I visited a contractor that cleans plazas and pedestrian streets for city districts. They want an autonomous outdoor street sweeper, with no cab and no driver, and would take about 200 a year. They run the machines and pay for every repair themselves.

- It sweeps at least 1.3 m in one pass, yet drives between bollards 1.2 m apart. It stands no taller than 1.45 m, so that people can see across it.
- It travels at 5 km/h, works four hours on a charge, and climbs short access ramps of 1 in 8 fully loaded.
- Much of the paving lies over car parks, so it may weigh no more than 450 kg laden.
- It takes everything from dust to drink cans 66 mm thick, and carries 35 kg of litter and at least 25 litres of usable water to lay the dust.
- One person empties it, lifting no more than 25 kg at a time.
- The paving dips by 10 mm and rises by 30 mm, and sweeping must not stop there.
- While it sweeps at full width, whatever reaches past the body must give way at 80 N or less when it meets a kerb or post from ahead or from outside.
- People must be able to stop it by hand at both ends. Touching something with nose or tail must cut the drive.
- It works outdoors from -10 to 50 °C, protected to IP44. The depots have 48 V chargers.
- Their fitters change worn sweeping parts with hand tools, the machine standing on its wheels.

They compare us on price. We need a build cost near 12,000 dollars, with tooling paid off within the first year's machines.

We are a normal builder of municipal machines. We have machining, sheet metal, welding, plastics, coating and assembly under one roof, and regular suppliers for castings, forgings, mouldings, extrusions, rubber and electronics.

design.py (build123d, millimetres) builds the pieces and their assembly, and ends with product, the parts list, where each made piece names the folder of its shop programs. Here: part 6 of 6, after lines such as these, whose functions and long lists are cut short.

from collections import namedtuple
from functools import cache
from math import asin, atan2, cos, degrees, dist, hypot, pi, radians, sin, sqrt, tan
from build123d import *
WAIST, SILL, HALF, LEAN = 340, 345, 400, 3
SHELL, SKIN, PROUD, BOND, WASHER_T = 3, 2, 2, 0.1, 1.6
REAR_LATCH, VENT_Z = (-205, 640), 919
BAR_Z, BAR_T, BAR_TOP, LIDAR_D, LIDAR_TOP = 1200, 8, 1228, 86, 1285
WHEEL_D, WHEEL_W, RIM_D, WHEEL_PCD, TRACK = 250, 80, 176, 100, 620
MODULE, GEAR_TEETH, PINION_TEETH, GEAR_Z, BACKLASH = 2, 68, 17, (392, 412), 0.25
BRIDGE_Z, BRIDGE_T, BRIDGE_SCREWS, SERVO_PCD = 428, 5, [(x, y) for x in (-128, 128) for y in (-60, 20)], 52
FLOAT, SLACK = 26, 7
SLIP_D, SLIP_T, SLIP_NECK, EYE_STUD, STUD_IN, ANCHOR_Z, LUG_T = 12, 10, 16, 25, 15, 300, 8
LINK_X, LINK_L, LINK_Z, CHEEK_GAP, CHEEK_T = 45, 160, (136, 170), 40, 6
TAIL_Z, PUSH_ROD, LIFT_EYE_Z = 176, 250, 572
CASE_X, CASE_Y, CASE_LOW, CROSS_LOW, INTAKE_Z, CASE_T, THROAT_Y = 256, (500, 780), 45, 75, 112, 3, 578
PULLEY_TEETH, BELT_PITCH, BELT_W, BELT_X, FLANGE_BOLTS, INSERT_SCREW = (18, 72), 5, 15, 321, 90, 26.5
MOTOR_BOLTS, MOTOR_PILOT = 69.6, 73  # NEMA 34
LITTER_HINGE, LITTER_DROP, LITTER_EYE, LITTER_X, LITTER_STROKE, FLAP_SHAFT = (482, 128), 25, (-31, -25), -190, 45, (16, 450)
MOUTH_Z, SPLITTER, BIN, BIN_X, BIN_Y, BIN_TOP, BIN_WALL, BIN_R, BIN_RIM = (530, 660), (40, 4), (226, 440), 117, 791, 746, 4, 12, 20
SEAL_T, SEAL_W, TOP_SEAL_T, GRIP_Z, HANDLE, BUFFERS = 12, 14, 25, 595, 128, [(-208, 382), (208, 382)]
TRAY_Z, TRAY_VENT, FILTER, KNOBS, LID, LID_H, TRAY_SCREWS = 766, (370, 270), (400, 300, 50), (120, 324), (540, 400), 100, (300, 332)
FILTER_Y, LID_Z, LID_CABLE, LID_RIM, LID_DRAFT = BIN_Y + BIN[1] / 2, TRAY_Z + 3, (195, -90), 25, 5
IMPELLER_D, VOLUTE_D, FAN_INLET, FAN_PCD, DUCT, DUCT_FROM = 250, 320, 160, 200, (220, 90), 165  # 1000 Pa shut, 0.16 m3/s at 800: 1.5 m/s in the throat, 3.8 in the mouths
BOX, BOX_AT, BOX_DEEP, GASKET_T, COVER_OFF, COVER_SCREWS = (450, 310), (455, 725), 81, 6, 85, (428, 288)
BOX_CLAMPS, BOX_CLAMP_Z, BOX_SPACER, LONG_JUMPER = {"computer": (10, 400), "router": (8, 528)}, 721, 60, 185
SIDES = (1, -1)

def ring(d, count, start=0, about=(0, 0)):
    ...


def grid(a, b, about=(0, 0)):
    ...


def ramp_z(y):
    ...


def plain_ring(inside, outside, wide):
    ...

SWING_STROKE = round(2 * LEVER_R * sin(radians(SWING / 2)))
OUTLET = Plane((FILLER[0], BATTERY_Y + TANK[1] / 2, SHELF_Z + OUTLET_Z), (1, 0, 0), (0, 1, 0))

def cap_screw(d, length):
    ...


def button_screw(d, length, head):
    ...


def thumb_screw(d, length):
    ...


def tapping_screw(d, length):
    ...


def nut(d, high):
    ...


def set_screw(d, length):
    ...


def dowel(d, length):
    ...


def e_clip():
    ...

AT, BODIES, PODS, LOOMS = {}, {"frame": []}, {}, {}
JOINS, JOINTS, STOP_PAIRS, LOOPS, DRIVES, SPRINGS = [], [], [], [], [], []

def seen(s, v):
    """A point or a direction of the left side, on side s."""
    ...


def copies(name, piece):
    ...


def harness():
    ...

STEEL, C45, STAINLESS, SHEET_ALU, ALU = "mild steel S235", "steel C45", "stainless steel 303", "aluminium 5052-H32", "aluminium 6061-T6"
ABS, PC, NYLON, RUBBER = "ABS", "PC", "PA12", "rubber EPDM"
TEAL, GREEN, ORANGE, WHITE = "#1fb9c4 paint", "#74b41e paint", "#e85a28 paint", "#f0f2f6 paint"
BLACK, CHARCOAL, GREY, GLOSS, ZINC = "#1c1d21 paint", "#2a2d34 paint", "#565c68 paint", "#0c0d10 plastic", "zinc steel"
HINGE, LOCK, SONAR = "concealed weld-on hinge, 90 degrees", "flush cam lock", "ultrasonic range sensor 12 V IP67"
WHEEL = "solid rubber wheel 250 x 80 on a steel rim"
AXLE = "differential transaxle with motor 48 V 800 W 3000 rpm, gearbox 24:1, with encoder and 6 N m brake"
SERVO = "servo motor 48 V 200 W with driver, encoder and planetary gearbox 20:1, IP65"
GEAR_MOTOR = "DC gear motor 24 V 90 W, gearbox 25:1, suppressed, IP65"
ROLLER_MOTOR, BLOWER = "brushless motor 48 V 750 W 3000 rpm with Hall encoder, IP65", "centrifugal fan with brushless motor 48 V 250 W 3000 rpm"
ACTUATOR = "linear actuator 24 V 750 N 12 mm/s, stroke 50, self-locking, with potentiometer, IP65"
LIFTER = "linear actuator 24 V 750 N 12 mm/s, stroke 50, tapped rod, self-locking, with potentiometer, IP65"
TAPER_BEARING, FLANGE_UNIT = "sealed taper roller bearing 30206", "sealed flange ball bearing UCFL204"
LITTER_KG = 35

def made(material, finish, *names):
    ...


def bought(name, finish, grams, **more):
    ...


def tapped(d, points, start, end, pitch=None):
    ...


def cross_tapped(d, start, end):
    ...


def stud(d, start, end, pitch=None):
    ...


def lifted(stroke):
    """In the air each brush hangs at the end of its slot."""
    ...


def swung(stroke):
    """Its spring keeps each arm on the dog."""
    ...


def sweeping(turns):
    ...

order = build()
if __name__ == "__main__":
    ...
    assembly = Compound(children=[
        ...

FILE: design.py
        *copies("End screw", cap_screw(5, 12)),  # End screw
        *copies("Flap screw", cap_screw(5, 12)),  # Flap screw
        *copies("Fan screw", cap_screw(5, 12)),  # Fan screw
        *copies("Handle screw", cap_screw(5, 12)),  # Handle screw
        *copies("Bar screw", cap_screw(5, 16)),  # Bar screw
        *copies("Strut foot screw", cap_screw(6, 16)),  # Strut foot screw
        *copies("Gearhead screw", cap_screw(5, 55)),  # Gearhead screw
        *copies("Unit screw", cap_screw(4, 8)),  # Unit screw
        *copies("Board screw", cap_screw(3, 6)),  # Board screw
        *copies("Strap screw", button_screw(6, 10, 10.5)),  # Strap screw
        *copies("Tray screw", thumb_screw(6, 12)),  # Tray screw
        *copies("Cover screw", button_screw(6, 10, 10.5)),  # Cover screw
        *copies("Shell screw", button_screw(6, 12, 10.5)),  # Shell screw
        *copies("Guard screw", tapping_screw(4.2, 16)),  # Guard screw
        *copies("Nose screw", tapping_screw(4.2, 16)),  # Nose screw
        *copies("Bar cover screw", tapping_screw(4.2, 19)),  # Bar cover screw
        *copies("Stalk screw", tapping_screw(4.2, 16)),  # Stalk screw
        *copies("Pedestal screw", tapping_screw(4.2, 16)),  # Pedestal screw
        *copies("Set screw", set_screw(5, 10)),  # Set screw
        *copies("Spindle washer", plain_ring(21, 37, 3)),  # Spindle washer
        *copies("Washer", plain_ring(6.4, 12, WASHER_T)),  # Washer
        *copies("Frame washer", plain_ring(8.4, 16, WASHER_T)),  # Frame washer
        *copies("Jam nut", nut(10, 5)),  # Jam nut
        *copies("Switch nut", nut(8, 4)),  # Switch nut
        *copies("Spindle nut", nut(20, 10)),  # Spindle nut
        *copies("Post nut", nut(24, 12)),  # Post nut
        *copies("Antenna nut", nut(12, 6)),  # Antenna nut
        *copies("Pivot nut", nut(12, 6)),  # Pivot nut
        *copies("Nozzle nut", nut(6, 7)),  # Nozzle nut
        *copies("Arm cover nut", nut(6, 7)),  # Arm cover nut
        *copies("Door stud", dowel(4, 10)),  # Door stud
        *copies("Door nut", nut(4, 5)),  # Door nut
        *copies("Pin clip", e_clip()),  # Pin clip
    ])

    product = {
        "name": "Autonomous outdoor street sweeper robot",
        "yearly": 200,
        "pieces": {
            **made(ABS, TEAL, "Roof", "Nose", "Stop boss"),
            **made(PC, GLOSS, "Window"),
            **made("acrylic", GLOSS, "Left band", "Right band"),
            **made(ABS, CHARCOAL, "Front apron", "Left skirt", "Right skirt", "Rear apron"),
            **made("silicone", "#eef0f8 rubber", "Bumper"),
            **made(SHEET_ALU, WHITE, "Number plate", "Bar plate"),
            **made(ABS, "black plastic", "Nose rib", "Upper rib", "Belt guard", "Duct grille"),
            **made(NYLON, "black plastic", "Roof block", "Bar block", "Pedestal block"),
            **made(SHEET_ALU, GREEN, "Left door", "Right door", "Left quarter", "Right quarter", "Hatch"),
            **made(SHEET_ALU, ORANGE, "Rear door"),
            **made(NYLON, TEAL, "Nose pod", "Left stalk", "Right stalk", "Fin"),
            **made(NYLON, CHARCOAL, "Tail pod", "Skirt pod"),
            **made(NYLON, BLACK, "Visor"),
            **made(SHEET_ALU, "aluminium", "Pedestal", "Electronics cover"),
            **made("acrylic", "#f4e6e0 plastic", "Light ring"),
            **made(ABS, WHITE, "Bar cover"),
            **made(STEEL, BLACK, "Short strut", "Long strut", "Strut foot", "Strut head", "Strut seat", "Strut post", "Side rail", "Front rail", "Bin rail",
                   "Bin guide", "Front post", "Middle post", "Rear post", "Keeper", "Cradle tie", "Cross member", "Front beam", "Top beam", "Front tie", "Roof tie",
                   "Low beam", "Rear beam", "Deck", "Skirt bracket", "Apron bracket", "Skirt stay", "Arch stay", "Apron stay", "Axle hanger", "Cradle lug",
                   "Link lug", "Anchor lug", "Link horn", "Eye boss", "Post socket", "Swing stop", "Case side", "Case lintel", "Case door", "Case front",
                   "Case back", "Chute cheek", "Chute hood", "Bulkhead", "Splitter", "Flap shaft", "Flap leaf", "Flap lever", "Flap lug", "Post foot", "Mast bridge",
                   "Nose tab", "Electronics panel", "Box hood", "Box floor", "Power panel", "Splash wall", "Filter deck", "Filter tray", "Fork crown", "Fork leg",
                   "Steering bridge", "Pivot sleeve", "Lift mast", "Knuckle top", "Knuckle cheek", "Head cheek", "Link bar", "Forearm", "Arm cover", "Link tail",
                   "Elbow plate", "Spring ear", "Spring post", "Motor bracket", "Left link", "Right link", "Drive arm", "Skid shoe", "Idler stub", "Idler arm",
                   "Cradle lever", "Shaker frame", "Tank shelf", "Shelf leg", "Loom panel", "Clamp post"),
            **made("foam", "black foam", "Mouth seal", "Tray seal", "Cover gasket"),
            **made(RUBBER, "black rubber", "Cross flap", "Side flap"),
            **made(STEEL, ZINC, "Cross strip", "Side strip"),
            **made(SHEET_ALU, GREY, "Service panel", "Guard plate"),
            **made(ALU, "aluminium", "Front hub", "Steering head", "Brush hub", "Carry bar"),
            **made(C45, ZINC, "Front axle", "Steering gear", "Steering pinion"),
            **made(STAINLESS, "stainless steel", "Axle spacer", "Pivot pin", "Roller shaft"),
            **made("structural steel S355", BLACK, "Spindle", "Arm post", "Swing lever", "Swing crank"),
            **made("spring steel", BLACK, "Elbow spring", "Swing spring"),
            "Relief spring": {"folder": "elbow_spring", "material": "spring steel", "finish": BLACK},
            **made("HDPE", "#3c4048 plastic", "Guard rim"),
            **made("HDPE", "#4a5058 plastic", "Bin"),
            **made(ABS, "grey plastic", "Filter lid"),
            **made("PVC", "grey plastic", "Exhaust duct"),
            **made("HDPE", "white plastic", "Tank"),
            **made("stainless steel 304", "stainless steel", "Tank strap", "Slip eye", "Roller spacer"),
            **made("FR4", "green", "Driver board"),
            "Hinge leaf": bought(HINGE, BLACK, 130, material="steel"),
            "Hinge knuckle": bought(HINGE, BLACK, 50, material="steel"),
            "Latch": bought(LOCK, "#9aa0a8 paint", 130, material="zinc"),
            "Latch cam": bought(LOCK, "chrome", 40, material="steel"),
            "Sonar": bought(SONAR, "black plastic", 25),
            "Side sonar": bought(SONAR, "#d8dce4 plastic", 25),
            "Turn lamp": bought("amber LED marker lamp 24 V 1 W", "orange plastic", 15),
            "Front camera": bought("four-lens stereo camera 12 V 4 W", "#303848 plastic", 150),
            "Stalk camera": bought("fisheye camera 12 V 1 W IP67", "black plastic", 40),
            "Tip camera": bought("blind-spot camera 12 V 3 W IP67", "black plastic", 150, threads=tapped(5, grid(0, 44), 0, -11)),
            "Antenna": bought("GNSS antenna IP67 with M12 stud", "white plastic", 350, threads=stud(12, 0, -16)),
            "Stop button": bought("emergency stop button 22 mm, two NC contacts, IP65", "#c8283c plastic", 60, threads=stud(22, 0, -18, 1)),
            "Stop collar": bought("yellow legend ring for a 22 mm button", "#e8d040 plastic", 6),
            "Stop nut": bought("ring nut M22 x 1", "black plastic", 3, threads=tapped(22, [(0, 0)], 0, 6, 1)),
            "Bumper switch": bought("self-adhesive ribbon safety switch 10 x 3, 8.2 kohm monitored, IP67", "white plastic", 45, material="PVC"),
            "Rear edge": bought("self-adhesive safety edge 22 x 26 x 640, 8.2 kohm monitored, IP65", "black rubber", 220, material="rubber EPDM"),
            "Nozzle": bought("elbow spray nozzle M6 with push-in collet for 8 x 6 tube", "stainless steel", 20, material="stainless steel", threads=stud(6, 0, -12)),
            "Speaker": bought("waterproof speaker 8 ohm 5 W", "black plastic", 150),
            "Lidar": bought("16-line lidar 12 V 10 W IP67", "#5f7f98 paint", 700),
            "Grommet": bought("rubber grommet for a 40 mm hole", "black rubber", 9, material="rubber EPDM"),
            "Mast grommet": bought("rubber grommet for a 24 mm hole, 9 mm grip", "black rubber", 4, material="rubber EPDM"),
            "Bar grommet": bought("rubber grommet for a 12 mm hole", "black rubber", 2, material="rubber EPDM"),
            "Lid grommet": bought("rubber grommet for a 12 mm hole and a 5 mm cable", "black rubber", 2, material="rubber EPDM"),
            "Tyre": bought(WHEEL, "black rubber", 2300, material="rubber NR"),
            "Rim": bought(WHEEL, BLACK, 2200, material="steel"),
            "Transaxle": bought(AXLE, GREY, 22000),
            "Half shaft": bought(AXLE, ZINC, 1800, material="steel", threads=tapped(10, ring(WHEEL_PCD, 4, 45), -3, -15)),
            "Wheel bearing inner ring": {"bought": "BEARING 6204-2RS"},
            "Wheel bearing outer ring": {"bought": "BEARING 6204-2RS"},
            "Taper cone": bought(TAPER_BEARING, "steel", 140, material="steel"),
            "Taper cup": bought(TAPER_BEARING, "steel", 90, material="steel"),
            "Spindle key": bought("parallel key DIN 6885 A 8 x 7 x 22", "steel", 9, material="steel"),
            "Steering servo": bought(SERVO, BLACK, 2400, threads=tapped(5, ring(SERVO_PCD, 4, 45), 0, 10)),
            "Servo shaft": bought(SERVO, "steel", 110, material="steel", threads=tapped(5, [(0, 0)], -41.5, -27.5)),
            "Encoder": bought("touchless absolute magnetic encoder 14 bit CAN 12 V IP67", "aluminium", 120),
            "Encoder magnet": bought("position magnet in a hub for a 10 mm shaft", "aluminium", 18, threads=cross_tapped(5, (11, 0, -7), (5, 0, -7))),
            "Elbow switch": bought("inductive proximity switch M8 x 1, 12 V IP67, with socket", "stainless steel", 15, threads=stud(8, 0, -CHEEK_T - 4, 1)),
            "Pivot bush": bought("flanged polymer bush 16 x 18 x 12", "grey plastic", 2, material="acetal (POM)"),
            "Post bush": bought("flanged polymer bush 30 x 34 x 20", "grey plastic", 7, material="acetal (POM)"),
            "Crank bush": bought("flanged polymer bush 30 x 34 x 12", "grey plastic", 5, material="acetal (POM)"),
            "Slip bush": bought("flanged polymer bush 10 x 12 x 12", "grey plastic", 1, material="acetal (POM)"),
            "Eye pin": bought("shoulder screw ISO 7379 10 x 12 M8, thread lock", ZINC, 20, material="steel", threads=stud(8, 0, -13)),
            "Cradle screw": bought("shoulder screw ISO 7379 16 x 45 M12, thread lock", "stainless steel", 123, material="stainless steel", threads=stud(12, 0, -18)),
            "Pivot screw": bought("shoulder screw ISO 7379 16 x 40 M12, thread lock", "stainless steel", 115, material="stainless steel", threads=stud(12, 0, -18)),
            "Actuator": bought(ACTUATOR, "aluminium", 780),
            "Actuator rod": bought(ACTUATOR, "stainless steel", 120),
            "Lift actuator": bought(LIFTER, "aluminium", 750),
            "Lift rod": bought(LIFTER, "stainless steel", 100, threads=tapped(10, [(0, 0)], 0, -20)),
            "Push rod": bought("threaded rod DIN 976 M10 x 250, A2", "stainless steel", 125, material="stainless steel 304", threads=stud(10, 0, PUSH_ROD)),
            "Eye stud": bought("threaded rod DIN 976 M10 x 25, A2", "stainless steel", 13, material="stainless steel 304", threads=stud(10, 0, EYE_STUD)),
            "Brush motor": bought(GEAR_MOTOR, "#b8bec8 paint", 2400),
            "Brush shaft": bought(GEAR_MOTOR, "steel", 120, material="steel", threads=tapped(5, [(0, 0)], -29.5, -15)),
            "Disc brush": bought("side brush 410 mm, polypropylene bristles", "#1c1e26 plastic", 1300, material="PP"),
            "Roller": bought("roller brush 250 x 500, polypropylene bristles on a hollow core, bore 20 with drive slot", "#b8b860 plastic", 3400),
            "Flange bearing": bought(FLANGE_UNIT, "#40607c paint", 380),
            "Bearing insert": bought(FLANGE_UNIT, "steel", 80, material="steel", threads=cross_tapped(5, (0, 14.5, INSERT_SCREW), (0, 10, INSERT_SCREW))),
            "Roller motor": bought(ROLLER_MOTOR, BLACK, 4300, threads=tapped(6, grid(MOTOR_BOLTS, MOTOR_BOLTS), 0, -12)),
            "Roller motor shaft": bought(ROLLER_MOTOR, "steel", 120, material="steel"),
            "Belt": bought("timing belt 5MGT, 700 x 15", "black rubber", 43, material="rubber CR"),
            "Motor pulley": bought("flanged timing pulley 5MGT, 18 teeth, for 15 mm, bored 14 with keyway", ZINC, 95, material="steel", threads=cross_tapped(5, (0, -14, 13), (0, -7, 13))),
            "Roller pulley": bought("timing pulley 5MGT, 72 teeth, for 15 mm, bored 20 and cross-drilled", "aluminium", 470, material="aluminium"),
            "Bin buffer": bought("hollow rubber buffer 40 x 45", "black rubber", 45, material="rubber EPDM"),
            "Filter": bought("pleated polyester panel filter 400 x 300 x 50 with its gasket", "#8cb4e0 plastic", 1100),
            "Shaker": bought("vibration motor 24 V 15 W", "aluminium", 400),
            "Filter knob": bought("star knob M6 x 60", "black plastic", 25, threads=stud(6, 0, -60)),
            "Door knob": bought("star knob M8 x 16, nylon patch", "black plastic", 22, threads=stud(8, 0, -16)),
            "Fan": bought(BLOWER, GREY, 2600, threads=tapped(5, ring(FAN_PCD, 4, 45), 0, 9)),
            "Impeller": bought(BLOWER, "aluminium", 450),
            "Tank cap": bought("vented filler plug 50 mm", "blue rubber", 50, material="rubber EPDM"),
            "Strainer": bought("tank strainer with push-in collet for 8 x 6 tube", "black plastic", 15, material="PP"),
            "Tank bush": bought("rubber tank bush for a 22 mm hole", "black rubber", 4, material="rubber EPDM"),
            "Bin handle": bought("bow handle, 128 centres, tapped M5", "black plastic", 70, material="PA6-GF30", threads=tapped(5, grid(HANDLE, 0), 0, 10)),
            "Cable clip": bought("arrowhead cable clip 16 mm for a 6.5 mm hole", "black plastic", 2, material="PA6"),
            **{f"Tube cable tie {d}": bought("arrowhead cable tie 4.8 x 150, for a 6.5 mm hole in a 2 mm wall", "black plastic", 2, material="PA6") for d in (5, 8, 10, 13, 15, 20, 24)},
            **{f"Panel cable tie {d}": bought("arrowhead cable tie 4.8 x 150, for a 6.5 mm hole in a 3 mm wall", "black plastic", 2, material="PA6") for d in (8, 10, 13, 20, 24, 28)},
            "Bonded cable tie": bought("cable tie on a bonding base 16 x 16", "black plastic", 2, material="PA6"),
            **{f"Cable clamp {d}": bought(f"cushioned cable P-clamp DIN 3016-1, {d} x 12", ZINC, 3 + d // 2, material="steel") for d in (8, 10, 15, 18, 24, 28)},
            "Clamp spacer": bought("hexagon spacer M5 x 60, thread lock", ZINC, 25, material="steel", threads=stud(5, 0, -6) + tapped(5, [(0, 0)], BOX_SPACER, BOX_SPACER - 11)),
            "Clamp screw": {"bought": "ISO7380 M5x8 thread lock", "finish": ZINC},
            "Light strip": bought("self-adhesive LED strip 12 V 3 W IP67", "white plastic", 12),
            "Stop pin": bought("spring pin ISO 8752 8 x 50", ZINC, 12, material="spring steel"),
            "Drive pin": bought("spring pin ISO 8752 6 x 40, stainless", "stainless steel", 5, material="stainless steel"),
            "Dog pin": bought("spring pin ISO 8752 10 x 24", ZINC, 9, material="spring steel"),
            "Clinch nut M8": bought("self-clinching nut M8 for a 10.5 mm hole", ZINC, 4, material="steel", threads=tapped(8, [(0, 0)], -0.9, 5.5)),
            "Tank pad": bought("self-adhesive sponge rubber strip 15 x 4 x 100", "black rubber", 2, material="rubber EPDM"),
            "Pillar sleeve": bought("spacer sleeve 6.3 x 8 x 3", "stainless steel", 0.5, material="stainless steel"),
            "Guard spacer": bought("hexagon spacer M6 x 30, nylon patch", ZINC, 19, material="steel", threads=stud(6, 0, -10) + tapped(6, [(0, 0)], 30, 17)),
            "Cover spacer": bought("hexagon spacer M6 x 85, thread lock", ZINC, 55, material="steel", threads=stud(6, 0, -6) + tapped(6, [(0, 0)], COVER_OFF, COVER_OFF - 13)),
            "Clinch nut M4": {"bought": "CLINCH M4", "finish": ZINC},
            "Clinch nut M5": {"bought": "CLINCH M5", "finish": ZINC},
            "Clinch nut M6": {"bought": "CLINCH M6", "finish": ZINC},
            "Rib insert": {"bought": "INSERT M6x10"},
            "Battery": bought("LiFePO4 battery 51.2 V 100 Ah, 200 A peak, IP65, with BMS protection, thermistor and touch-proof plug", "#2c3c58 paint", 38000),
            "Computer": bought("fanless computer 12 V 60 W with CAN and camera inputs", "aluminium", 2000),
            "Satellite receiver": bought("RTK receiver with inertial unit 12 V 3 W", GREY, 300),
            "Router": bought("4G router with Ethernet switch 12 V 5 W", BLACK, 250),
            "Safety relay": bought("configurable two-channel safety relay 12 V with edge inputs, contactor monitoring and manual reset", "yellow plastic", 200),
            "Box fan": bought("filter fan 12 V 2 W, 25 m3/h, IP54", "grey plastic", 110),
            "Box vent": bought("outlet filter for a 56 mm hole, IP54", "grey plastic", 30),
            "Socket block": bought("panel feed-through block with gasket, twelve M12 sockets, 16 A a pin, IP67", "black plastic", 220),
            "Traction controller": bought("traction controller 48 V 60 A with brake output, IP65", "aluminium", 900),
            "Brushless driver": bought("brushless motor driver 48 V 35 A, IP65", BLACK, 350),
            "Main converter": bought("DC-DC converter 48 V to 24 V 720 W, IP67", "aluminium", 800),
            "Small converter": bought("DC-DC converter 48 V to 12 V 120 W, IP67", "aluminium", 280),
            "Display": bought("touch display 5 inch 12 V 3 W IP65", "black plastic", 250),
            "Isolator": bought("battery isolator switch 60 V 200 A IP65", "red plastic", 180),
            "Charge socket": bought("charging socket 60 V 50 A with cap", "black plastic", 110),
            "Reset button": bought("reset push button in its case, IP65", "blue plastic", 40),
            "Contactor": bought("sealed contactor 48 V 200 A with mirror contact, 12 V coil, covered terminals", "black plastic", 430),
            "Fuse holder": bought("fuse 125 A in its sealed holder", "black plastic", 120),
            "Fuse box": bought("sealed eight-way fuse box 58 V 150 A with split bus, precharge and minus bar", "black plastic", 260),
            "Water valve": bought("solenoid water valve 24 V 5 W IP65, push-in 8", "black plastic", 130),
            "Water pump": bought("diaphragm water pump 24 V 25 W IP65, twin outlet, push-in 8", "black plastic", 600),
            "Pillar": bought("hexagon spacer M6 x 85", "stainless steel", 55, material="stainless steel", threads=stud(6, 0, -10) + tapped(6, [(0, 0)], 85, 72)),
            "Board spacer": bought("hexagon spacer M3 x 10", "stainless steel", 2, material="stainless steel", threads=stud(3, 0, -5) + tapped(3, [(0, 0)], 10, 3.5)),
            "Large washer": bought("large washer 5.3 x 22 x 2", "stainless steel", 6, material="stainless steel"),
            "Stalk washer": bought("large washer DIN 9021 5.3 x 15 x 1.2", "stainless steel", 1.5, material="stainless steel"),
            "Thick washer": bought("heavy washer DIN 7349 6.4 x 17 x 3", ZINC, 4.6, material="steel"),
            "Wheel bolt": {"bought": "ISO4017 M10x20 thread lock", "finish": ZINC},
            "Axle bolt": {"bought": "ISO4017 M10x35", "finish": ZINC},
            "Bearing bolt": {"bought": "ISO4017 M10x20 thread lock", "finish": ZINC},
            "Axle nut": {"bought": "ISO7040 M10", "finish": ZINC},
            "Front axle screw": {"bought": "ISO4017 M10x25 thread lock", "finish": ZINC},
            "Arm cover screw": {"bought": "ISO4017 M6x45", "finish": ZINC},
            "Head screw": {"bought": "ISO4762 M8x25 thread lock", "finish": ZINC},
            "Frame screw": {"bought": "ISO4762 M8x20 thread lock", "finish": ZINC},
            "Brush screw": {"bought": "ISO4762 M8x25 thread lock", "finish": ZINC},
            "Deck screw": {"bought": "ISO4762 M6x16 thread lock", "finish": ZINC},
            "Pillar screw": {"bought": "ISO4762 M6x16 thread lock", "finish": ZINC},
            "Motor screw": {"bought": "ISO4762 M6x20 thread lock", "finish": ZINC},
            "Rib screw": {"bought": "ISO4762 M6x16 nylon patch", "finish": ZINC},
            "Servo screw": {"bought": "ISO4762 M5x12 thread lock", "finish": ZINC},
            "End screw": {"bought": "ISO4762 M5x12 thread lock", "finish": ZINC},
            "Flap screw": {"bought": "ISO4762 M5x12 thread lock", "finish": ZINC},
            "Fan screw": {"bought": "ISO4762 M5x12 nylon patch", "finish": ZINC},
            "Handle screw": {"bought": "ISO4762 M5x12 nylon patch", "finish": ZINC},
            "Bar screw": {"bought": "ISO4762 M5x16 thread lock", "finish": ZINC},
            "Strut foot screw": {"bought": "ISO4762 M6x16 nylon patch", "finish": ZINC},
            "Gearhead screw": {"bought": "ISO4762 M5x55 thread lock", "finish": ZINC},
            "Unit screw": {"bought": "ISO4762 M4x8 thread lock", "finish": ZINC},
            "Board screw": {"bought": "ISO4762 M3x6 thread lock", "finish": ZINC},
            "Strap screw": {"bought": "ISO7380 M6x10 thread lock", "finish": "stainless steel"},
            "Tray screw": bought("knurled thumb screw DIN 653 M6 x 12, nylon patch", "stainless steel", 20, material="stainless steel", threads=stud(6, 0, -12)),
            "Cover screw": {"bought": "ISO7380 M6x10 thread lock", "finish": "stainless steel"},
            "Shell screw": {"bought": "ISO7380 M6x12 nylon patch", "finish": "stainless steel"},
            "Guard screw": {"bought": "TAPPING 4.2x16", "finish": "stainless steel"},
            "Nose screw": {"bought": "TAPPING 4.2x16", "finish": "stainless steel"},
            "Bar cover screw": {"bought": "TAPPING 4.2x19", "finish": "stainless steel"},
            "Stalk screw": {"bought": "TAPPING 4.2x16", "finish": "stainless steel"},
            "Pedestal screw": {"bought": "TAPPING 4.2x16", "finish": "stainless steel"},
            "Set screw": {"bought": "ISO4026 M5x10 thread lock", "finish": ZINC},
            "Spindle washer": {"bought": "ISO7089 M20", "finish": ZINC},
            "Washer": {"bought": "ISO7089 M6", "finish": "stainless steel"},
            "Frame washer": {"bought": "ISO7089 M8", "finish": ZINC},
            "Jam nut": {"bought": "ISO4035 M10", "finish": ZINC},
            "Switch nut": bought("thin nut M8 x 1, thread lock", "stainless steel", 3, material="stainless steel", threads=tapped(8, [(0, 0)], 0, 4, 1)),
            "Spindle nut": {"bought": "ISO4035 M20x1.5 thread lock", "finish": ZINC},
            "Post nut": {"bought": "ISO4035 M24x1.5 thread lock", "finish": ZINC},
            "Antenna nut": {"bought": "ISO4035 M12", "finish": ZINC},
            "Pivot nut": {"bought": "ISO4035 M12", "finish": ZINC},
            "Nozzle nut": {"bought": "ISO7040 M6", "finish": ZINC},
            "Arm cover nut": {"bought": "ISO7040 M6", "finish": ZINC},
            "Door stud": {"bought": "STUD M4x10", "finish": "stainless steel"},
            "Door nut": {"bought": "ISO10511 M4", "finish": ZINC},
            "Pin clip": {"bought": "DIN6799 12", "finish": "stainless steel"},
        },
        "bodies": BODIES,
        # Welds are MIG fillets. Shells, skins and roof fittings are bedded in elastic polyurethane, whose bead is drawn thin
        # Screws through plastic are locked by a dry nylon patch, as liquid lock cracks ABS, and are set to 1.2 N m.
        "joins": JOINS,
        "joints": JOINTS,  # the actuators' strokes and the steering's range are the controller's
        "stops": STOP_PAIRS,
        "loops": LOOPS,
        "couples": [
            {"follows": "steering pinion", "drive": "steering", "ratio": -GEAR_TEETH / PINION_TEETH, "between": ["Steering pinion-1", "Steering gear-1"]},
            {"follows": "roller motor", "drive": "roller", "between": ["Motor pulley-1", "Roller pulley-1"], "belt": "Belt-1"},
        ],
        "springs": SPRINGS,
        "drives": DRIVES,  # one motor turns both rear wheels
        "tools": [{"on": f"Bin-{k}", "at": [s * BIN_X, FILTER_Y, ramp_z(FILTER_Y) + BIN_WALL], "payload_kg": LITTER_KG / 2} for k, s in enumerate(SIDES, 1)],
        "carries": [{"on": ["Bin-1", "Bin-2"], "newtons": 345}, {"on": ["Tank-1"], "newtons": 305}],
        "rolls": {"along": [0, -1, 0], "wheels": [["left wheel", "Tyre-1"], ["right wheel", "Tyre-2"], ["front wheel", "Tyre-3"]]},
        # 48 V, 125 A fuse, 127 A with every peak at once: battery plug, fuse, isolator, two 200 A contactors in series, fuse box; then traction
        #   controller (axle motor 42 A peak, its encoder and brake), brushless drivers (roller 32 A peak, fan 11 A), steering servo (own driver,
        #   12 A) and two main converters (15 A each). Twin leads return to the minus bar. The charge socket goes to the battery's charging port.
        # 24 V, 2 x 30 A: a converter for each driver board. Each runs its side's two brush motors (10 A peak, fused), four actuators with their
        #   potentiometers (2 A: swing, lift, inner lift, and left the litter flap, right the roller lift) and turn lamp; the left also the shaker,
        #   the right the pump and valve: 29.4 A at most.
        # 12 V, 10 A: small converter, fused ahead of the contactors, to computer, receiver, router, box fan and safety relay. Lidar, cameras,
        #   sonars, steering encoder, display, light strip and speaker hang on the computer, the antennas on the receiver; CAN joins all drivers.
        # Either stop button, the bumper switch, the rear edge, an elbow switch or the computer's watchdog opens the safety relay. Each of its
        #   channels drops one contactor: all drives lose power and the axle's brake falls. The reset button closes it again, and only if the
        #   mirror contacts of both contactors have opened.
        "cables": harness(),  # every lead has a keyed plug at each end; the plugs' shells are left out
        "order": order,  # each weldment is coated before its bushes, grommets and units go on
        "show": [
            {"move": {"roll": 600, "litter flap stroke": -LITTER_STROKE, **sweeping(2)}, "seconds": 2, "steady": True},
            {"move": {"steering": 40, "litter flap stroke": 0, **swung(SWING_STROKE), **sweeping(4)}, "seconds": 1.5},
            {"move": {"steering": -40, **lifted(FLOAT - SLACK)}, "seconds": 1.6},
            {"move": {"steering": 0, **swung(0), **lifted(0)}, "seconds": 1.6},
            {"move": {"roll": 1100, **sweeping(6)}, "seconds": 1.5, "steady": True},
        ],
        "spec": {
            "size": [1480, 1630, LIDAR_TOP],
            "grams": 320000,
            "volts": 48,  # the class; the pack's own rating is 51.2 V
            "watts": 2500,  # installed; sweeping takes about 1150 (traction 220, roller 300, fan 250, discs 240, steering and electronics 140)
            "run_hours": 4,  # 90% of 5120 Wh at 1150 W
            "ip": 44,  # the control box is IP54, and each electric unit outside it IP65
            "flows": [
                {"of": "air", "bar": 0.01, "in": [0, THROAT_Y + 60, WAIST], "out": [BIN_X, FILTER_Y, TRAY_Z - SEAL_T], "bore": 60},  # chute, bin, filter
                {"of": "air", "bar": 0.01, "in": [0, FILTER_Y, LID_Z + LID_H], "out": [0, FILTER_Y + DUCT_FROM + 40, VENT_Z], "bore": 10},  # filter, fan, duct
                {"of": "water", "bar": 0.03, "in": seen(1, OUTLET.offset(-60).origin), "out": seen(1, OUTLET.offset(24).origin), "bore": 5},  # on by hose
            ],
            "use": "vehicle, outdoor",
            "celsius": [-10, 50],  # in frost with the tank dry
        },
    }
